Subject: Box and stand for our demonstration instruments

Hello,

We supply schools with long, narrow measuring instruments. Teachers keep them in cardboard boxes, and the leads get torn off. We would like a wooden box with a lid, plus a small separate stand for the instrument in use. We expect to sell 100 sets a year.

The instrument is 270 mm long, 50 mm wide and 150 mm high, and weighs 2.5 kg. It stays wired up in the shut box. One 8 mm cable leaves towards the left of the front, and two 6 mm leads leave the left end, their centres at least 35 mm apart. The plugs, up to 20 mm across, can't come off.

Teachers need both hands for the instrument, so nobody should have to hold the lid, and the empty box must not fall over when open. Somebody will hold the box and lean on whatever sticks out of it; allow 50 N. People will also pick up the full box by its lid. No keys or tools, please.

The stand should raise the instrument at least 90 mm. It must take 100 N in the middle with no more than 0.5 mm of sag, and survive being shoved along a table with the instrument on it. We ship the sets without instruments, so the stand has to travel inside the shut box.

The shut box goes into a cupboard space 380 mm long, 100 mm deep and 240 mm high. The whole set should weigh no more than 1.8 kg. Classrooms are heated and dry in winter and can be damp in summer. The box should match our dark brown cabinets; the stand can be plain.

We can pay €95 a set. A two-person joinery near us will make them. They do no metalwork, and there is no money for special tooling.

Kind regards,
Purchasing, school instruments

---

## What the instrument and the cupboard leave me

The hollow must take 270 x 50 x 150 mm with room for leads and fingers. It must also take the stand, which has to be longer and wider than the instrument. The cupboard allows 380 x 100 x 240 mm, fittings included.

I settle on a stand of 302 x 56 mm and a hollow of 312 x 65 mm. The stand has 5 mm free at each end and 4.5 mm at each side. The instrument has 21 mm at each end for leads and fingertips.

The body is 340 x 78 x 182 mm outside and 173 mm deep inside, so the instrument stands 23 mm below the rim. The lid adds 32 mm.

The loads are:

- **Full box lifted by its lid.** The body is about 1 kg and the instrument 2.5 kg, so 34 N hangs on two hinges and two catches, or 8.6 N each. Three times that for a jerk is 26 N; I design the catches for 30 N, and their eyes also for a hand's 50 N.
- **Hand on the open lid:** 50 N at its free edge.
- **Stand:** 100 N at midspan, and a shove along its length or from the side.

## A lid that leaves both hands free

| Option | At these sizes | Verdict |
|---|---|---|
| Lift-off lid | 340 x 78 mm to put down somewhere; needs catches on both long sides | loses |
| Sliding lid | needs up to 340 mm free beside the box, and slides across leads lying in the rim | loses |
| Lid hinged at the back | hangs behind the box, catches only in front | chosen |

A stay would hold the lid upright, but it is one more fitting in a 65 mm hollow. Instead the lid swings right over until its top edge meets the body's back. With 3.6 mm knuckles and a 32 mm lid it rests 2 x atan(1.8 / 32.15) = 6.4 degrees past flat, and its own weight keeps it there. A 20 mm lid would stop leaf on leaf first.

## Leads that keep their plugs

A drilled hole would have to pass a 20 mm plug and would then gape round a 6 mm lead. I split the holes at the seam, half in each rim. The lead is laid in and the lid closes over it. The front hole is 9 mm, 103 mm from the left end. The two end holes are 7 mm, 42 mm apart. A cable tie pulled tight round each lead, just inside its hole, takes a tug; its head is too big to follow the lead out.

## Thin walls that must hold screws

The long walls are 6.5 mm thick. At 9 mm they would add 340 x 200 x 2.5 x 2 mm³ of oak, about 0.25 kg, and take the set past 1.8 kg. At 5 mm the hinge screws, which go 5.1 mm into the wood, would come through.

The rim is too narrow for hinge screws: a 2 mm screw would have 2.25 mm of wood on each side. The leaves therefore go on the outside of the two backs, with three 2 x 6 mm screws each.

- The hand's 50 N acts 80 mm from the pins, and the stop is 32 mm below them: 50 x 80 / 32 = 125 N pulls on the hinges.
- The leaf pries about its lower edge, which doubles the pull on the screws: 125 x 2 / 6 = 42 N each. If the lid bears at one end only, the nearer hinge takes 125 x (170 + 108) / 216 = 161 N, and its screws 161 x 2 / 3 = 107 N each.
- Taking 30 N/mm² for oak, 2.7 mm of full thread holds 30 x 2 x 2.7 = 162 N.

Pine holds roughly half as much. Plywood would show its plies at the rims and notches. The box is solid oak.

## Catches that a tug can't open

Two stock brass side hooks turn on screws in the lid front and pass through screw eyes in the body front. The bill's inner edge slopes at 6 degrees. Its tangent, 0.105, is below the usual friction of brass on steel, so a pull on the lid doesn't turn the hook out. A spring washer of about 40 N under each screw head keeps an open hook where it is left.

The eye's ring beds in a countersink, so the short thread doesn't take all the bending. In a 2.5 mm thread I estimate 275 MPa at 30 N, so a hand's 50 N would bring 275 x 50 / 30 = 458 MPa, against about 450 for drawn wire. The thread is therefore 3 mm, on 2.4 mm wire. The ring's centre is then 4.4 mm from the thread instead of 4 mm, and 50 N brings 458 x (2.5 / 3)³ x 4.4 / 4 = 292 MPa. Every screw and eye tip ends inside the wall, so nothing scratches the instrument.

The hinges hold the back rims 0.3 mm apart. The lid then always lands on its front rim, and a film of varnish can't spring it open.

## Corners and floor in a room that dries out

Dovetailing eight corners by hand would take about two hours by my estimate, too much for a €95 set. I rebate the walls 2 mm deep for the 14 mm ends, then glue and pin them with 16 brads. The joint meets the ends' end grain, where glue alone is weak.

The grain runs level in walls and ends alike, so they swell together in height. Floor and lid top are one shape, 9 mm thick, glued to the frame by a 7 mm lip. Their grain follows the long walls, and the glue crosses the grain only over the 69 mm of each end.

## The stand

Three boards are enough for the load: a top on two upright legs, 102 mm high. All are 19 mm thick.

- **Sag:** 100 x 283³ / (48 x 9,000 x 32,000) = 0.16 mm. A 12 mm top would reach about 0.65 mm, and the 12 mm deep dowel holes would go right through it.
- **Shove:** friction of about 12.5 N at the feet, 83 mm below the joints, gives 12.5 x 83 / 2 = 520 N·mm at each joint. Two glued dowels a leg resist this, at 520 / (2 x 21) = 12 N/mm² in bending against about 100 for beech; two nails help, and clamp the joint while the glue sets.
- **Shove from the side:** at the top's height, 12.5 x 102 = 1,275 N·mm tips it against 27 x 28 = 756. It needs wider feet that come off to travel; their spread, and a fixing that needs no tools and holds when the stand is lifted, have to be worked out.

The stand travels legs up, so that fingers can reach a leg to lift it out.

## Pieces, materials and processes

At 100 sets a year the work is sawing, routing and drilling in simple jigs. Having no metalwork in the shop means stock fittings.

| Piece | Material | Process | What it asks of the shape |
|---|---|---|---|
| Fronts and backs | oak, 6.5 mm | sawn, routed, drilled in a jig | one thickness, rebates running right through |
| Ends | oak, 14 mm | sawn, left pair notched on the router, drilled in a jig | grain level |
| Floor and lid top | oak, 9 mm | sawn, rebated and bevelled on the router | one shape for both |
| Stand top | planed pine, 19 mm | crosscut, drilled from underneath | stock section |
| Stand legs | sawn oak strip, 19 mm | crosscut, drilled in a jig | equal lengths, grain upright |
| Hinges, hooks, hook and hinge screws | brass | bought | stock sizes |
| Eyes, washers, brads, nails | steel | bought | stock sizes |
| Dowels | beech | bought | 6 x 25 mm |
| Cable ties | nylon | bought | three a set, packed loose; not in the model yet |

The box gets dark tinted varnish; the stand stays bare.

## Order of assembly

1. Set the ends, front and back round the floor's raised field, glue, and pin.
2. Build the lid on its panel in the same way.
3. Screw in the eyes until they seat, rings upright.
4. Fit the hooks with their washers to the lid.
5. Shut the lid on a 0.3 mm card at the back and screw on the hinges.
6. Glue the dowels into the legs, add the top, and nail it.
7. Pack the stand in the box with three cable ties, which the school pulls tight round the leads by hand.

## Check against the brief

| Target | Verdict |
|---|---|
| Instrument fits | met: hollow 312 x 65 x 173 mm |
| Leads, plugs on | met: holes 9, 7 and 7 mm; end holes 42 mm apart; hold against a tug to be tested |
| Lid stays open, empty box stands | missed under a touch: about 3 N on the open lid's edge tips the empty box, so it needs the feet named below; met at rest: about 1.0 kg x 39 mm against 0.3 kg x 40 mm about the back edge; letting the lid drop open is to be tested |
| 50 N on whatever sticks out | to be tested: the eyes hold by calculation, 292 MPa against 450; on the open lid the hinge screws hold by calculation, at worst 107 N each against 162 N, but bending of the leaves is not worked out; the hooks are meant for 30 N only, have yet to be worked out at 50 N with their screws, and may have to be larger |
| Lifted by the lid | missed once the lid has been dropped open on a box held fast: the hinge screws have nothing to spare without the buffers named below; otherwise to be tested: at 30 N I estimate 292 x 30 / 50 = 175 MPa in the eye's thread, against about 450 for drawn wire; hooks and hook screws need a sum at this load too |
| No keys or tools | met for the catches: two hooks, turned by hand; open for the feet, whose fixings are still to be designed |
| Stand at least 90 mm high | met: 102 mm |
| 100 N, sag 0.5 mm | met: 0.16 mm |
| Shoving | missed from the side; along its length to be tested |
| Stand travels inside | met without its wider feet: at least 4.5 mm free all round; whether they fit in the 302 - 2 x 19 = 264 mm between the legs is to be checked |
| Cupboard | to be checked with the box's feet and buffers, and with the leads and plugs outside it: 340 x 89 x 214 mm as modelled, which leaves them 40 mm of length, 26 mm of height and 11 mm of depth |
| 1.8 kg | to be checked with all feet and buffers: 1.88 dm³ oak x 0.75 + 0.32 dm³ pine x 0.5 + 0.03 = 1.6 kg as modelled, which leaves them 0.2 kg |
| Dry winters, damp summers | to be tested, after the sum for the panels' movement at the ends |
| Dark brown | met by the tint; shade to be matched to a sample |
| €95 | not costed, so hours and bought parts must be priced before any set is sold; pinned corners, stock fittings and one panel for two places serve it |

Weak spots I see:

- The fixings are short because the walls are thin. A lid dropped open on a box held fast may put nearly 160 N on a hinge screw, which is all it holds. Soft buffers where the lid lands must take that blow, or a full box may later drop from its lid; their give has to be worked out. The model below has neither these buffers nor the feet that the box and the stand need, and all must be in before any set is made.
- About 3 N on the edge of the open lid tips the empty box if nobody holds it. Feet must turn out behind it to below that edge, 78 + 3.6 = 82 mm; they cost some height, and their pivots and stops have to be worked out.
- The floor and lid top are glued across the grain at the ends. Their movement over those 69 mm between winter and summer has to be worked out before release; if it is too much for the wood, the panels need a fixing that lets them move across their width, since the long walls they are glued to are themselves held by the ends.
- The lead holes neither clamp nor seal; a lead can still slide until its cable tie meets the wall. The tie's grip is to be tested.
- The model has four 2 mm holes through the body's front and back, under the rim near the right end. Nothing uses them, so they have to be left out.

design.py (build123d, millimetres) builds the pieces and their assembly, and ends with product, the parts list, where each made piece names the folder of its shop programs. Its other words: bodies: what moves as one, the first standing still; joins: how the copies of a body hold; joints: a tree, each at 0 in the pose drawn; after: joints that move first; holds_by: the pair that keeps a setting, or hand, or load; flexible: thin and springy; stops: copies that meet at the end of a range; order: each copy with the way it comes from, and how far; show: about six seconds of the product at work; beside: lies by the product; carries: the load of its use; yearly: how many are made in a year; spec: the ratings, loads, sizes and flows of such a product.

FILE: design.py
"""Oak box with a hinged lid and lead holes, and the small bench that goes with it."""

import math

from build123d import *


# Body and lid: two trays of one plan, in solid oak with the grain running round them
LENGTH, WIDTH = 340, 78
BODY_H = 182
LID_H = 32
WALL_T, END_T = 6.5, 14
PANEL_T = 9
REBATE = 2  # depth of the rebates in walls and panels
FIT = 0.4  # room round a panel's raised field; the glue is on its lip
SEAM = 0.8  # bevel that marks the seam between wall and panel
LIP = PANEL_T - REBATE
BODY_WALL_H, LID_WALL_H = BODY_H - LIP, LID_H - LIP
END_W, END_X = WIDTH - 2 * (WALL_T - REBATE), (LENGTH - END_T) / 2
FIELD_L, FIELD_W = LENGTH - 2 * (END_T + FIT), WIDTH - 2 * (WALL_T + FIT)

# Lead holes, half in each rim, and the pin holes under the body's rim
FRONT_NOTCH_D, FRONT_NOTCH_X = 9, -67
END_NOTCH_D, END_NOTCH_PITCH = 7, 42
PIN_HOLE_D, PIN_HOLE_DOWN = 2, 4.5
FRONT_PIN_HOLES_X, BACK_PIN_HOLES_X = (126, 147), (132, 148)

# Lost-head brads in the corners
BRAD_D, BRAD_L, BRAD_HEAD = 1.2, 20, 1.8  # nails 1.2 x 20
BRAD_PILOT_D, BRAD_PILOT_DEPTH = 1, 12
BRAD_IN = 13  # from a wall's rim and foot
BRAD_ROWS = {BODY_WALL_H: (BRAD_IN, BODY_WALL_H / 2, BODY_WALL_H - BRAD_IN), LID_WALL_H: (LID_WALL_H / 2,)}

# Brass butt hinges 30 x 26 with five knuckles, on the outside of the two backs
HINGE_X, HINGE_L, KNUCKLE_D = 108, 30, 3.6
LID_KNUCKLE_L = 7
BODY_KNUCKLE_L = (HINGE_L - 2 * LID_KNUCKLE_L) / 3
HINGE_PIN_D, PIN_PLAY, KNUCKLE_PLAY = 1.8, 0.06, 0.15  # the pin is fast in the body leaf and free in the lid leaf
LEAF_W, LEAF_T = 13, 0.9
LEAF_HOLES, LEAF_HOLE_PITCH, LEAF_HOLE_DOWN, LEAF_HOLE_D = 3, 10, 6.5, 2.4
HINGE_SCREW_D, HINGE_SCREW_L = 2, 6  # countersunk wood screws 2 x 6, flush in the leaves
HINGE_PILOT_D, HINGE_PILOT_DEPTH = 1.4, 5.1
BACK_GAP = 0.3  # between the back rims when shut, so that the lid lands on its front and can't be hinge-bound
PIN_UP = BACK_GAP / 2  # above each rim
DROOP = math.degrees(2 * math.atan(KNUCKLE_D / 2 / (LID_H + PIN_UP)))  # past flat, where the lid's top edge meets the body
SHUT = 180 + DROOP + math.degrees(2 * math.atan(PIN_UP / (WIDTH + KNUCKLE_D / 2)))

# Screw eyes on the body, driven home until the ring bears in a countersink
EYE_X, EYE_DOWN = 113, 16
EYE_OUT, EYE_WIRE, EYE_PROUD = 8.8, 2.4, 3.3  # the last: from the wall to the ring's centre
EYE_SEAT_D = 2 * math.sqrt((EYE_OUT / 2) ** 2 - EYE_PROUD ** 2)
EYE_THREAD, EYE_SHANK, EYE_POINT = 3, 5, 2  # short-shank pattern with a rolled thread, thick enough for 50 N on the ring
EYE_PILOT_D, HOOK_PILOT_D = 2.2, 1.8  # for eyes and hook screws, right through the wall

# A pair of stock side hooks on the lid, each on one screw with a light spring washer under its head
HOOK_UP = 10  # pivot above the seam, straight over the eye
HOOK_REACH = HOOK_UP + EYE_DOWN
HOOK_T, HOOK_BOSS_D, HOOK_HOLE_D = 1.5, 10, 2.6
HOOK_CRANK = (6, 12)  # between these distances from the pivot it steps out from the wall to the middle of the eye
HOOK_KNEE, HOOK_THROAT = 20, 2  # the shank tapers down to the knee, and passes so far beside the eye's middle
HOOK_CORNERS = (3, 0.7, 3)  # radii at knee, throat and heel
BILL_W, BILL_ANGLE, BILL_DRAW = 2.8, 15, 6  # width in the eye, sweep beyond it, and slope of the edge that draws the lid down
BILL_SEAT = HOOK_REACH - math.sqrt((EYE_OUT / 2 - EYE_WIRE) ** 2 - (HOOK_T / 2) ** 2)  # where that edge bears in the ring
HOOK_PARK = 90  # an open hook lies along the rim
WASHER_D, WASHER_BORE, WASHER_T, WASHER_H = 5.5, 2.8, 0.3, 0.5  # DIN 137 A for M2.5, 0.6 or more when free: about 40 N at this height
HOOK_SCREW_D, HOOK_SCREW_L, HOOK_SCREW_HEAD, HOOK_SCREW_HEAD_H = 2.5, 8, 5, 1.7  # DIN 96 2.5 x 8

# Bench
BENCH_L, BENCH_W, BENCH_H, BOARD_T = 302, 56, 102, 19
BENCH_AT, BENCH_TURN = (1.5, -40), 1.2
LEG_H, LEG_X = BENCH_H - BOARD_T, (BENCH_L - BOARD_T) / 2
NAIL_D, NAIL_L, NAIL_HEAD, NAIL_PITCH = 2, 40, 2.9, 36
NAIL_PILOT_D, NAIL_PILOT_DEPTH = 1.6, 16  # for lost-head nails 2 x 40
DOWEL_D, DOWEL_L, DOWEL_PITCH = 6, 25, 16  # beech dowels 6 x 25 keep the legs from racking
TOP_DOWEL_HOLE, LEG_DOWEL_HOLE = 12, 15  # 1 mm of room for glue at each end

NAIL_HOLES, DOWEL_HOLES = ([(s * LEG_X, k * pitch / 2) for s in (-1, 1) for k in (-1, 1)] for pitch in (NAIL_PITCH, DOWEL_PITCH))

# A wall's outer face is z = 0, its rim is y = 0, and y runs toward its panel.
HINGE_HOLES = [(s * HINGE_X + at.position.X, LEAF_HOLE_DOWN - PIN_UP) for s in (-1, 1) for at in GridLocations(LEAF_HOLE_PITCH, 0, LEAF_HOLES, 1)]
EYE_HOLES = [(s * EYE_X, EYE_DOWN) for s in (-1, 1)]
HOOK_HOLES = [(s * EYE_X, HOOK_UP) for s in (-1, 1)]
FRONT_PIN_HOLES = [(-x, PIN_HOLE_DOWN) for x in FRONT_PIN_HOLES_X]
BACK_PIN_HOLES = [(x, PIN_HOLE_DOWN) for x in BACK_PIN_HOLES_X]
BODY_FRONT = dict(height=BODY_WALL_H, pilots=EYE_HOLES, pilot_d=EYE_PILOT_D, sink_d=EYE_SEAT_D, notch_x=-FRONT_NOTCH_X, pin_holes=FRONT_PIN_HOLES)
BODY_BACK = dict(height=BODY_WALL_H, pilots=HINGE_HOLES, pilot_d=HINGE_PILOT_D, depth=HINGE_PILOT_DEPTH, pin_holes=BACK_PIN_HOLES)
LID_FRONT = dict(height=LID_WALL_H, pilots=HOOK_HOLES, pilot_d=HOOK_PILOT_D, notch_x=FRONT_NOTCH_X)
LID_BACK = dict(height=LID_WALL_H, pilots=HINGE_HOLES, pilot_d=HINGE_PILOT_D, depth=HINGE_PILOT_DEPTH)

FROM_RIM = (Align.CENTER, Align.MIN)
ON_FLOOR = (Align.CENTER, Align.CENTER, Align.MIN)


def brad_holes(height):
    return [(s * END_X, y) for s in (-1, 1) for y in BRAD_ROWS[height]]


def end_pilots(height):
    """Mouths of the pilots for the brads, in both edges of an end."""
    return [Pos(s * END_W / 2, y, -END_T / 2) * Rot(0, s * 90, 0) for s in (-1, 1) for y in BRAD_ROWS[height]]


def wall(height, pilots, pilot_d, depth=None, sink_d=None, notch_x=None, pin_holes=()):
    with BuildPart() as board:
        with BuildSketch():
            Rectangle(LENGTH, height, align=FROM_RIM)
            if notch_x is not None:
                with Locations((notch_x, 0)):
                    Circle(FRONT_NOTCH_D / 2, mode=Mode.SUBTRACT)
        extrude(amount=-WALL_T)
        with BuildSketch(Plane.XY.offset(-WALL_T)):  # rebates for the ends
            with GridLocations(2 * END_X, 0, 2, 1):
                Rectangle(END_T, height, align=FROM_RIM)
        extrude(amount=REBATE, mode=Mode.SUBTRACT)
        with Locations(*pilots):
            if sink_d:
                CounterSinkHole(pilot_d / 2, sink_d / 2, depth, counter_sink_angle=90)
            else:
                Hole(pilot_d / 2, depth)
        with Locations(*brad_holes(height)):
            Hole(BRAD_PILOT_D / 2)
        if pin_holes:
            with Locations(*pin_holes):
                Hole(PIN_HOLE_D / 2)
    return board.part


def make_body_front():
    return wall(**BODY_FRONT)


def make_body_back():
    return wall(**BODY_BACK)


def make_lid_front():
    return wall(**LID_FRONT)


def make_lid_back():
    return wall(**LID_BACK)


def end(height, notched):
    with BuildPart() as board:
        with BuildSketch():
            Rectangle(END_W, height, align=FROM_RIM)
            if notched:
                with GridLocations(END_NOTCH_PITCH, 0, 2, 1):
                    Circle(END_NOTCH_D / 2, mode=Mode.SUBTRACT)
        extrude(amount=-END_T)
        with Locations(*end_pilots(height)):
            Hole(BRAD_PILOT_D / 2, BRAD_PILOT_DEPTH)
    return board.part


def make_body_left_end():
    return end(BODY_WALL_H, notched=True)


def make_body_right_end():
    return end(BODY_WALL_H, notched=False)


def make_lid_left_end():
    return end(LID_WALL_H, notched=True)


def make_lid_right_end():
    return end(LID_WALL_H, notched=False)


def make_panel():
    """The floor, and the top of the lid: the raised field enters between walls and ends."""
    with BuildPart() as panel:
        Box(LENGTH, WIDTH, LIP, align=ON_FLOOR)
        chamfer(panel.edges().group_by(Axis.Z)[-1], SEAM)
        with BuildSketch(Plane.XY.offset(LIP)):
            Rectangle(FIELD_L, FIELD_W)
        extrude(amount=REBATE)
    return panel.part


def make_bench_top():
    with BuildPart() as top:
        Box(BENCH_L, BENCH_W, BOARD_T, align=ON_FLOOR)
        with Locations(*NAIL_HOLES):
            Hole(NAIL_PILOT_D / 2)
        with Locations(*DOWEL_HOLES):
            Hole(DOWEL_D / 2, TOP_DOWEL_HOLE)
    return top.part


def make_bench_leg():
    with BuildPart() as leg:
        Box(BOARD_T, BENCH_W, LEG_H, align=ON_FLOOR)
        with Locations((0, 0, LEG_H)):
            with GridLocations(0, DOWEL_PITCH, 1, 2):
                Hole(DOWEL_D / 2, LEG_DOWEL_HOLE)
            with GridLocations(0, NAIL_PITCH, 1, 2):
                Hole(NAIL_PILOT_D / 2, NAIL_PILOT_DEPTH)
    return leg.part


# Bought parts

def leaf(knuckles, length, bore):
    """Its back lies on z = 0; the pin runs along x."""
    with BuildPart() as part:
        with BuildSketch():
            with Locations((0, KNUCKLE_D / 2 + 0.2)):
                Rectangle(HINGE_L, LEAF_W - KNUCKLE_D / 2 - 0.2, align=FROM_RIM)
            with GridLocations(BODY_KNUCKLE_L + LID_KNUCKLE_L, 0, knuckles, 1):
                Rectangle(length, LEAF_W, align=FROM_RIM)
        extrude(amount=LEAF_T)
        with Locations((0, 0, KNUCKLE_D / 2)), GridLocations(BODY_KNUCKLE_L + LID_KNUCKLE_L, 0, knuckles, 1):
            Cylinder(KNUCKLE_D / 2, length, rotation=(0, 90, 0))
            Cylinder(bore / 2, length, rotation=(0, 90, 0), mode=Mode.SUBTRACT)
        with Locations((0, LEAF_HOLE_DOWN, LEAF_T)), GridLocations(LEAF_HOLE_PITCH, 0, LEAF_HOLES, 1):
            CounterSinkHole(LEAF_HOLE_D / 2, HINGE_SCREW_D, counter_sink_angle=90)
    return part.part


def make_body_leaf():
    return leaf(3, BODY_KNUCKLE_L, HINGE_PIN_D)


def make_lid_leaf():
    return leaf(2, LID_KNUCKLE_L - 2 * KNUCKLE_PLAY, HINGE_PIN_D + PIN_PLAY)


def turned(*profile):
    """A round part from its (radius, z) corners, top to bottom."""
    with BuildPart() as part:
        with BuildSketch(Plane.XZ):
            Polygon((0, profile[0][1]), *profile, (0, profile[-1][1]), align=None)
        revolve(axis=Axis.Z)
    return part.part


def make_hinge_pin():
    with BuildPart() as pin:
        Cylinder(HINGE_PIN_D / 2, HINGE_L, rotation=(0, 90, 0))
    return pin.part


def make_hinge_screw():
    d = HINGE_SCREW_D
    return turned((d, 0), (d / 2, -d / 2), (d / 2, 1.2 * d - HINGE_SCREW_L), (0.1, -HINGE_SCREW_L))


def make_right_hook():
    """Drawn latched, its boss on z = 0. The bill wedges in the eye, too flat for a pull on the lid to turn it out."""
    boss, outer, slope = HOOK_BOSS_D / 2, BILL_SEAT + BILL_W, math.tan(math.radians(BILL_DRAW))
    knee, throat, heel = (Vector(x, -math.sqrt(r * r - x * x))
                          for x, r in ((HOOK_THROAT, HOOK_KNEE), (HOOK_THROAT, BILL_SEAT - slope * HOOK_THROAT), (boss, outer)))
    shoulder = (knee * boss / HOOK_KNEE).rotate(Axis.Z, -math.degrees(math.acos(boss / HOOK_KNEE)))
    tip_in, tip_out = (Vector(0, -r).rotate(Axis.Z, -BILL_ANGLE) for r in (BILL_SEAT * (1 + slope * math.radians(BILL_ANGLE)), outer))
    with BuildPart() as hook:
        with BuildSketch() as outline:
            with BuildLine():
                Line((boss, 0), heel)
                back = RadiusArc(heel, tip_out, outer)
                TangentArc(tip_out, tip_in, tangent=back % 1)
                ThreePointArc(tip_in, (0, -BILL_SEAT), throat)
                Polyline(throat, knee, shoulder)
                ThreePointArc(shoulder, (0, boss), (boss, 0))
            make_face()
            for corner, radius in zip((knee, throat, heel), HOOK_CORNERS):
                fillet(outline.vertices().sort_by_distance(corner)[0], radius)
            Circle(HOOK_HOLE_D / 2, mode=Mode.SUBTRACT)
        extrude(amount=EYE_OUT)
        with BuildSketch(Plane.YZ):  # the crank
            with BuildLine():
                FilletPolyline((HOOK_BOSS_D, HOOK_T / 2), (-HOOK_CRANK[0], HOOK_T / 2), (-HOOK_CRANK[1], EYE_PROUD), (-outer - HOOK_T, EYE_PROUD), radius=2 * HOOK_T)
            trace(line_width=HOOK_T)
        extrude(amount=HOOK_BOSS_D, both=True, mode=Mode.INTERSECT)
    return hook.part


def make_left_hook():
    return mirror(make_right_hook(), Plane.YZ)


def make_wave_washer():
    """One bow, drawn at its working height."""
    r, bow = WASHER_D / 2, WASHER_H - WASHER_T
    with BuildPart() as washer:
        with BuildSketch(Plane.XZ):
            with BuildLine():
                ThreePointArc((-r, 0), (0, bow), (r, 0))
                Line((r, 0), (r, WASHER_T))
                ThreePointArc((r, WASHER_T), (0, WASHER_H), (-r, WASHER_T))
                Line((-r, WASHER_T), (-r, 0))
            make_face()
        extrude(amount=WASHER_D, both=True)
        Cylinder(r, WASHER_H, align=ON_FLOOR, mode=Mode.INTERSECT)
        Hole(WASHER_BORE / 2)
    return washer.part


def make_hook_screw():
    head, r = HOOK_SCREW_HEAD / 2, HOOK_SCREW_D / 2
    with BuildPart() as screw:
        add(turned((head, HOOK_SCREW_HEAD_H), (head, 0), (r, 0), (r, HOOK_SCREW_D - HOOK_SCREW_L), (0.1, -HOOK_SCREW_L)))
        fillet(screw.edges().group_by(Axis.Z)[-1], 1.5)
        with Locations((0, 0, HOOK_SCREW_HEAD_H)):
            Box(HOOK_SCREW_HEAD, 0.6, HOOK_SCREW_HEAD_H, mode=Mode.SUBTRACT)  # slot
    return screw.part


def nail(d, length, head):
    return turned((head / 2, 0), (head / 2, -0.5 * d), (d / 2, -1.1 * d), (d / 2, 1.6 * d - length), (0.1, -length))


def make_dowel():
    # The flutes are left off
    r, half = DOWEL_D / 2, DOWEL_L / 2
    return turned((r - 1, half), (r, half - 1), (r, 1 - half), (r - 1, -half))


def make_eye():
    # The bent wire is drawn as a closed ring
    wire, r = EYE_WIRE / 2, EYE_THREAD / 2
    with BuildPart() as eye:
        add(turned((wire - 0.1, wire), (wire, 0), (r, 0), (r, EYE_POINT - EYE_SHANK), (0.1, -EYE_SHANK)))
        with Locations((0, 0, EYE_OUT / 2)):
            Torus(EYE_OUT / 2 - wire, wire, rotation=(0, 90, 0))
    return eye.part


# Places. A tray's origin is the middle of its rim.
PIVOT = (0, WIDTH + KNUCKLE_D / 2, BODY_H + PIN_UP)
BODY = Pos(0, WIDTH / 2, BODY_H)
LID = Pos(PIVOT) * Rot(-DROOP, 0, 0) * Pos(0, (WIDTH + KNUCKLE_D) / 2, -PIN_UP)
FLOOR, TOP = BODY * Pos(0, 0, -BODY_H), LID * Pos(0, 0, -LID_H)
BENCH = Pos(BENCH_AT) * Rot(0, 0, BENCH_TURN)
FAR, NEAR, LEFT, RIGHT = (Rot(0, 0, turn) * Pos(0, size / 2, 0) * Rot(-90, 0, 0)
                          for turn, size in ((0, WIDTH), (180, WIDTH), (90, LENGTH), (-90, LENGTH)))
HOOK_SEATS = [LID * FAR * Pos(at) for at in HOOK_HOLES]


def brads(tray, height):
    return [tray * side * Pos(at) for side in (NEAR, FAR) for at in brad_holes(height)]


if __name__ == "__main__":
    panel, leg, dowel, eye = make_panel(), make_bench_leg(), make_dowel(), make_eye()
    body_leaf, lid_leaf, hinge_pin, hinge_screw = make_body_leaf(), make_lid_leaf(), make_hinge_pin(), make_hinge_screw()
    brad, bench_nail = nail(BRAD_D, BRAD_L, BRAD_HEAD), nail(NAIL_D, NAIL_L, NAIL_HEAD)
    wave_washer, hook_screw = make_wave_washer(), make_hook_screw()
    assembly = Compound(children=[
        FLOOR * panel,  # Panel-1
        BODY * NEAR * make_body_front(),  # Body front-1
        BODY * FAR * make_body_back(),  # Body back-1
        BODY * LEFT * make_body_left_end(),  # Body left end-1
        BODY * RIGHT * make_body_right_end(),  # Body right end-1
        *[at * brad for at in brads(BODY, BODY_WALL_H)],  # Brad
        TOP * panel,  # Panel-2
        LID * FAR * make_lid_front(),  # Lid front-1
        LID * NEAR * make_lid_back(),  # Lid back-1
        LID * LEFT * make_lid_left_end(),  # Lid left end-1
        LID * RIGHT * make_lid_right_end(),  # Lid right end-1
        *[at * brad for at in brads(LID, LID_WALL_H)],  # Brad
        *[BODY * FAR * Pos(s * HINGE_X, -PIN_UP) * body_leaf for s in (-1, 1)],  # Body leaf
        *[LID * NEAR * Pos(s * HINGE_X, -PIN_UP) * lid_leaf for s in (1, -1)],  # Lid leaf
        *[Pos(PIVOT) * Pos(s * HINGE_X, 0) * hinge_pin for s in (-1, 1)],  # Hinge pin
        *[back * Pos(*at, LEAF_T) * hinge_screw for back in (BODY * FAR, LID * NEAR) for at in HINGE_HOLES],  # Hinge screw
        *[BODY * NEAR * Pos(*at, EYE_PROUD - EYE_OUT / 2) * eye for at in EYE_HOLES[::-1]],  # Eye
        HOOK_SEATS[0] * Rot(0, 0, -HOOK_PARK) * make_left_hook(),  # Left hook-1
        HOOK_SEATS[1] * Rot(0, 0, HOOK_PARK) * make_right_hook(),  # Right hook-1
        *[seat * Pos(0, 0, HOOK_T) * wave_washer for seat in HOOK_SEATS],  # Wave washer
        *[seat * Pos(0, 0, HOOK_T + WASHER_H) * hook_screw for seat in HOOK_SEATS],  # Hook screw
        BENCH * Pos(0, 0, LEG_H) * make_bench_top(),  # Bench top-1
        *[BENCH * Pos(s * LEG_X, 0) * leg for s in (-1, 1)],  # Bench leg
        *[BENCH * Pos(*at, LEG_H + (TOP_DOWEL_HOLE - LEG_DOWEL_HOLE) / 2) * dowel for at in DOWEL_HOLES],  # Dowel
        *[BENCH * Pos(*at, BENCH_H) * bench_nail for at in NAIL_HOLES],  # Bench nail
    ])


def copies(name, first, last):
    return [f"{name}-{n}" for n in range(first, last + 1)]


def way(face, sign=1):
    return list(Plane(face).z_dir * sign)


def put(names, face, travel=30):
    return {"put": names, "from": way(face), "travel": travel}


def tray_joins(name, panel):
    walls, ends = [f"{name} front-1", f"{name} back-1"], [f"{name} left end-1", f"{name} right end-1"]
    return [[a, b, "glue"] for a in walls for b in ends] + [[a, panel, "glue"] for a in walls + ends]


def wood_thread(d, top, bottom):
    return [{"male": True, "d": d, "pitch": -0.45 * d, "from": [0, 0, top], "to": [0, 0, bottom]}]


STAIN = "#5c2a10 oak"  # varnish tinted dark brown

HINGE = {"bought": "brass butt hinge 30 x 26 x 0.9, 5 knuckles, 3 screws a leaf", "material": "brass", "finish": "brass"}
EYE_TOP = HOOK_REACH - (EYE_OUT - EYE_WIRE) / 2  # from a hook's pivot
HOOK_BACK = HOOK_PARK - 360 + math.degrees(math.asin((HOOK_BOSS_D + EYE_WIRE) / 2 / EYE_TOP))  # swung over, its back meets the eye
HOOKS = {"left hook": ("Left hook-1", "Wave washer-1", "Eye-1"), "right hook": ("Right hook-1", "Wave washer-2", "Eye-2")}
BENCH_PARTS = ["Bench top-1", *copies("Bench leg", 1, 2), *copies("Dowel", 1, 4), *copies("Bench nail", 1, 4)]

product = {
    "name": "Hinged-lid wooden box with bench stand",
    "yearly": 100,

    "pieces": {
        "Body front": {"folder": "body_front", "material": "oak", "finish": STAIN},
        "Body back": {"folder": "body_back", "material": "oak", "finish": STAIN},
        "Body left end": {"folder": "body_left_end", "material": "oak", "finish": STAIN},
        "Body right end": {"folder": "body_right_end", "material": "oak", "finish": STAIN},
        "Lid front": {"folder": "lid_front", "material": "oak", "finish": STAIN},
        "Lid back": {"folder": "lid_back", "material": "oak", "finish": STAIN},
        "Lid left end": {"folder": "lid_left_end", "material": "oak", "finish": STAIN},
        "Lid right end": {"folder": "lid_right_end", "material": "oak", "finish": STAIN},
        "Panel": {"folder": "panel", "material": "oak", "finish": STAIN},
        "Bench top": {"folder": "bench_top", "material": "pine", "finish": "#f2b878 pine"},
        "Bench leg": {"folder": "bench_leg", "material": "oak", "finish": "#7c6450 oak"},
        "Body leaf": HINGE,
        "Lid leaf": HINGE,
        "Hinge pin": HINGE,
        "Hinge screw": {"bought": "WOOD 2x6", "finish": "brass"},
        "Eye": {"bought": "short-shank screw eye 3 x 5, wire 2.4, eye 4, wood thread", "material": "mild steel wire", "finish": "bright steel",
                "threads": wood_thread(EYE_THREAD, 0, -EYE_SHANK)},
        "Left hook": {"bought": "brass side hook 26 x 1.5, cranked, left hand", "material": "brass", "finish": "brass"},
        "Right hook": {"bought": "brass side hook 26 x 1.5, cranked, right hand", "material": "brass", "finish": "brass"},
        "Wave washer": {"bought": "curved spring washer DIN 137 A 2.8 x 5.5 x 0.3, 40 N", "material": "spring steel", "finish": "bright steel", "flexible": True},
        "Hook screw": {"bought": "round-head wood screw DIN 96 2.5 x 8", "material": "brass", "finish": "brass",
                       "threads": wood_thread(HOOK_SCREW_D, -HOOK_T - WASHER_H, -HOOK_SCREW_L)},
        "Brad": {"bought": "nail 1.2 x 20, lost head 1.8, steel", "material": "mild steel wire", "finish": "blackened steel"},
        "Bench nail": {"bought": "nail 2 x 40, lost head 2.9, steel", "material": "mild steel wire", "finish": "bright steel"},
        "Dowel": {"bought": "wood dowel 6 x 25, beech, fluted", "material": "beech", "finish": "beech"},
    },
    "bodies": {
        "box": ["Panel-1"],
        "lid": ["Panel-2", "Lid front-1", "Lid back-1", "Lid left end-1", "Lid right end-1", *copies("Brad", 13, 16),
                *copies("Lid leaf", 1, 2), *copies("Hinge screw", 7, 12), *copies("Wave washer", 1, 2), *copies("Hook screw", 1, 2)],
        **{name: [hook] for name, (hook, _, _) in HOOKS.items()},
    },
    "joins": [
        *tray_joins("Body", "Panel-1"),
        *tray_joins("Lid", "Panel-2"),
        *[["Bench top-1", leg, "glue"] for leg in copies("Bench leg", 1, 2)],
        *[[f"Dowel-{n}", board, "glue"] for n in range(1, 5) for board in ("Bench top-1", f"Bench leg-{(n + 1) // 2}")],
    ],
    "joints": [
        {"name": "lid", "type": "hinge", "on": "box", "moves": "lid", "at": PIVOT, "axis": [1, 0, 0], "range": [0, SHUT], "holds_by": "hand"},
        # The hooks turn with the lid in any position; they meet the eyes only when it is shut
        *[{"name": name, "type": "hinge", "on": "lid", "moves": name, "at": list(seat.position), "axis": way(seat, sign),
           "range": [HOOK_BACK, HOOK_PARK], "after": {"lid": SHUT}, "holds_by": [washer, hook]}
          for (name, (hook, washer, _)), seat, sign in zip(HOOKS.items(), HOOK_SEATS, (1, -1))],
    ],
    "stops": [
        {"joint": "lid", "at": 0, "between": ["Panel-2", "Body back-1"]},
        {"joint": "lid", "at": SHUT, "between": ["Lid front-1", "Body front-1"]},
        *[{"joint": name, "at": at, "between": [hook, eye]} for name, (hook, _, eye) in HOOKS.items() for at in (HOOK_BACK, HOOK_PARK)],
    ],
    "order": [
        {"put": ["Panel-1"]},
        put(["Body left end-1", "Body right end-1"], BODY),
        put(["Body front-1"], BODY * NEAR),
        put(["Body back-1"], BODY * FAR),
        put(copies("Brad", 1, 6), BODY * NEAR),
        put(copies("Brad", 7, 12), BODY * FAR),
        put(copies("Eye", 1, 2), BODY * NEAR),
        # The hinges come with fixed pins and are screwed on whole with the lid shut; here leaf by leaf, pins last
        put(copies("Body leaf", 1, 2), BODY * FAR),
        put(copies("Hinge screw", 1, 6), BODY * FAR),
        {"group": "lid", "steps": [
            {"put": ["Panel-2"]},
            put(["Lid left end-1", "Lid right end-1"], LID),
            put(["Lid back-1"], LID * NEAR),
            put(["Lid front-1"], LID * FAR),
            put(copies("Brad", 13, 14), LID * NEAR),
            put(copies("Brad", 15, 16), LID * FAR),
            put(copies("Lid leaf", 1, 2), LID * NEAR),
            put(copies("Hinge screw", 7, 12), LID * NEAR),
            put(["Left hook-1", "Right hook-1"], LID * FAR),
            put(copies("Wave washer", 1, 2), LID * FAR),
            put(copies("Hook screw", 1, 2), LID * FAR),
        ]},
        put(["@lid"], BODY * FAR),
        put(copies("Hinge pin", 1, 2), BODY * RIGHT, HINGE_L + 5),
        {"group": "bench", "steps": [
            {"put": copies("Bench leg", 1, 2)},
            put(copies("Dowel", 1, 4), BENCH),
            put(["Bench top-1"], BENCH),
            put(copies("Bench nail", 1, 4), BENCH, NAIL_L + 5),
        ]},
        put(["@bench"], BODY * NEAR),
    ],
    "show": [
        {"move": {"lid": SHUT}, "seconds": 2},
        {"move": {name: HOOK_PARK for name in HOOKS}, "seconds": 1},
        {"move": {name: 0 for name in HOOKS}, "seconds": 1},
        {"move": {"lid": 0}, "seconds": 2},
    ],
    "beside": BENCH_PARTS,  # the bench stands on its own legs and is not fixed to the box
    "carries": [{"on": ["Panel-1"], "newtons": 30}, {"on": ["Bench top-1"], "newtons": 100}],
    "spec": {
        "loads": [  # a hand on an eye (more than a jerk on the full box's lid brings), a finger on a hook, and a hand on the open lid
            {"on": "Eye-1", "newtons": 50, "way": [0, 0, 1]},
            {"on": "Right hook-1", "newtons": 30, "way": way(HOOK_SEATS[1], -1), "at": list((HOOK_SEATS[1] * Pos(HOOK_REACH, HOOK_BOSS_D / 4, EYE_PROUD + HOOK_T / 2)).position)},
            {"joint": "lid", "newtons": 50},
        ],
        "size": [LENGTH, None, BODY_H],
    },
}
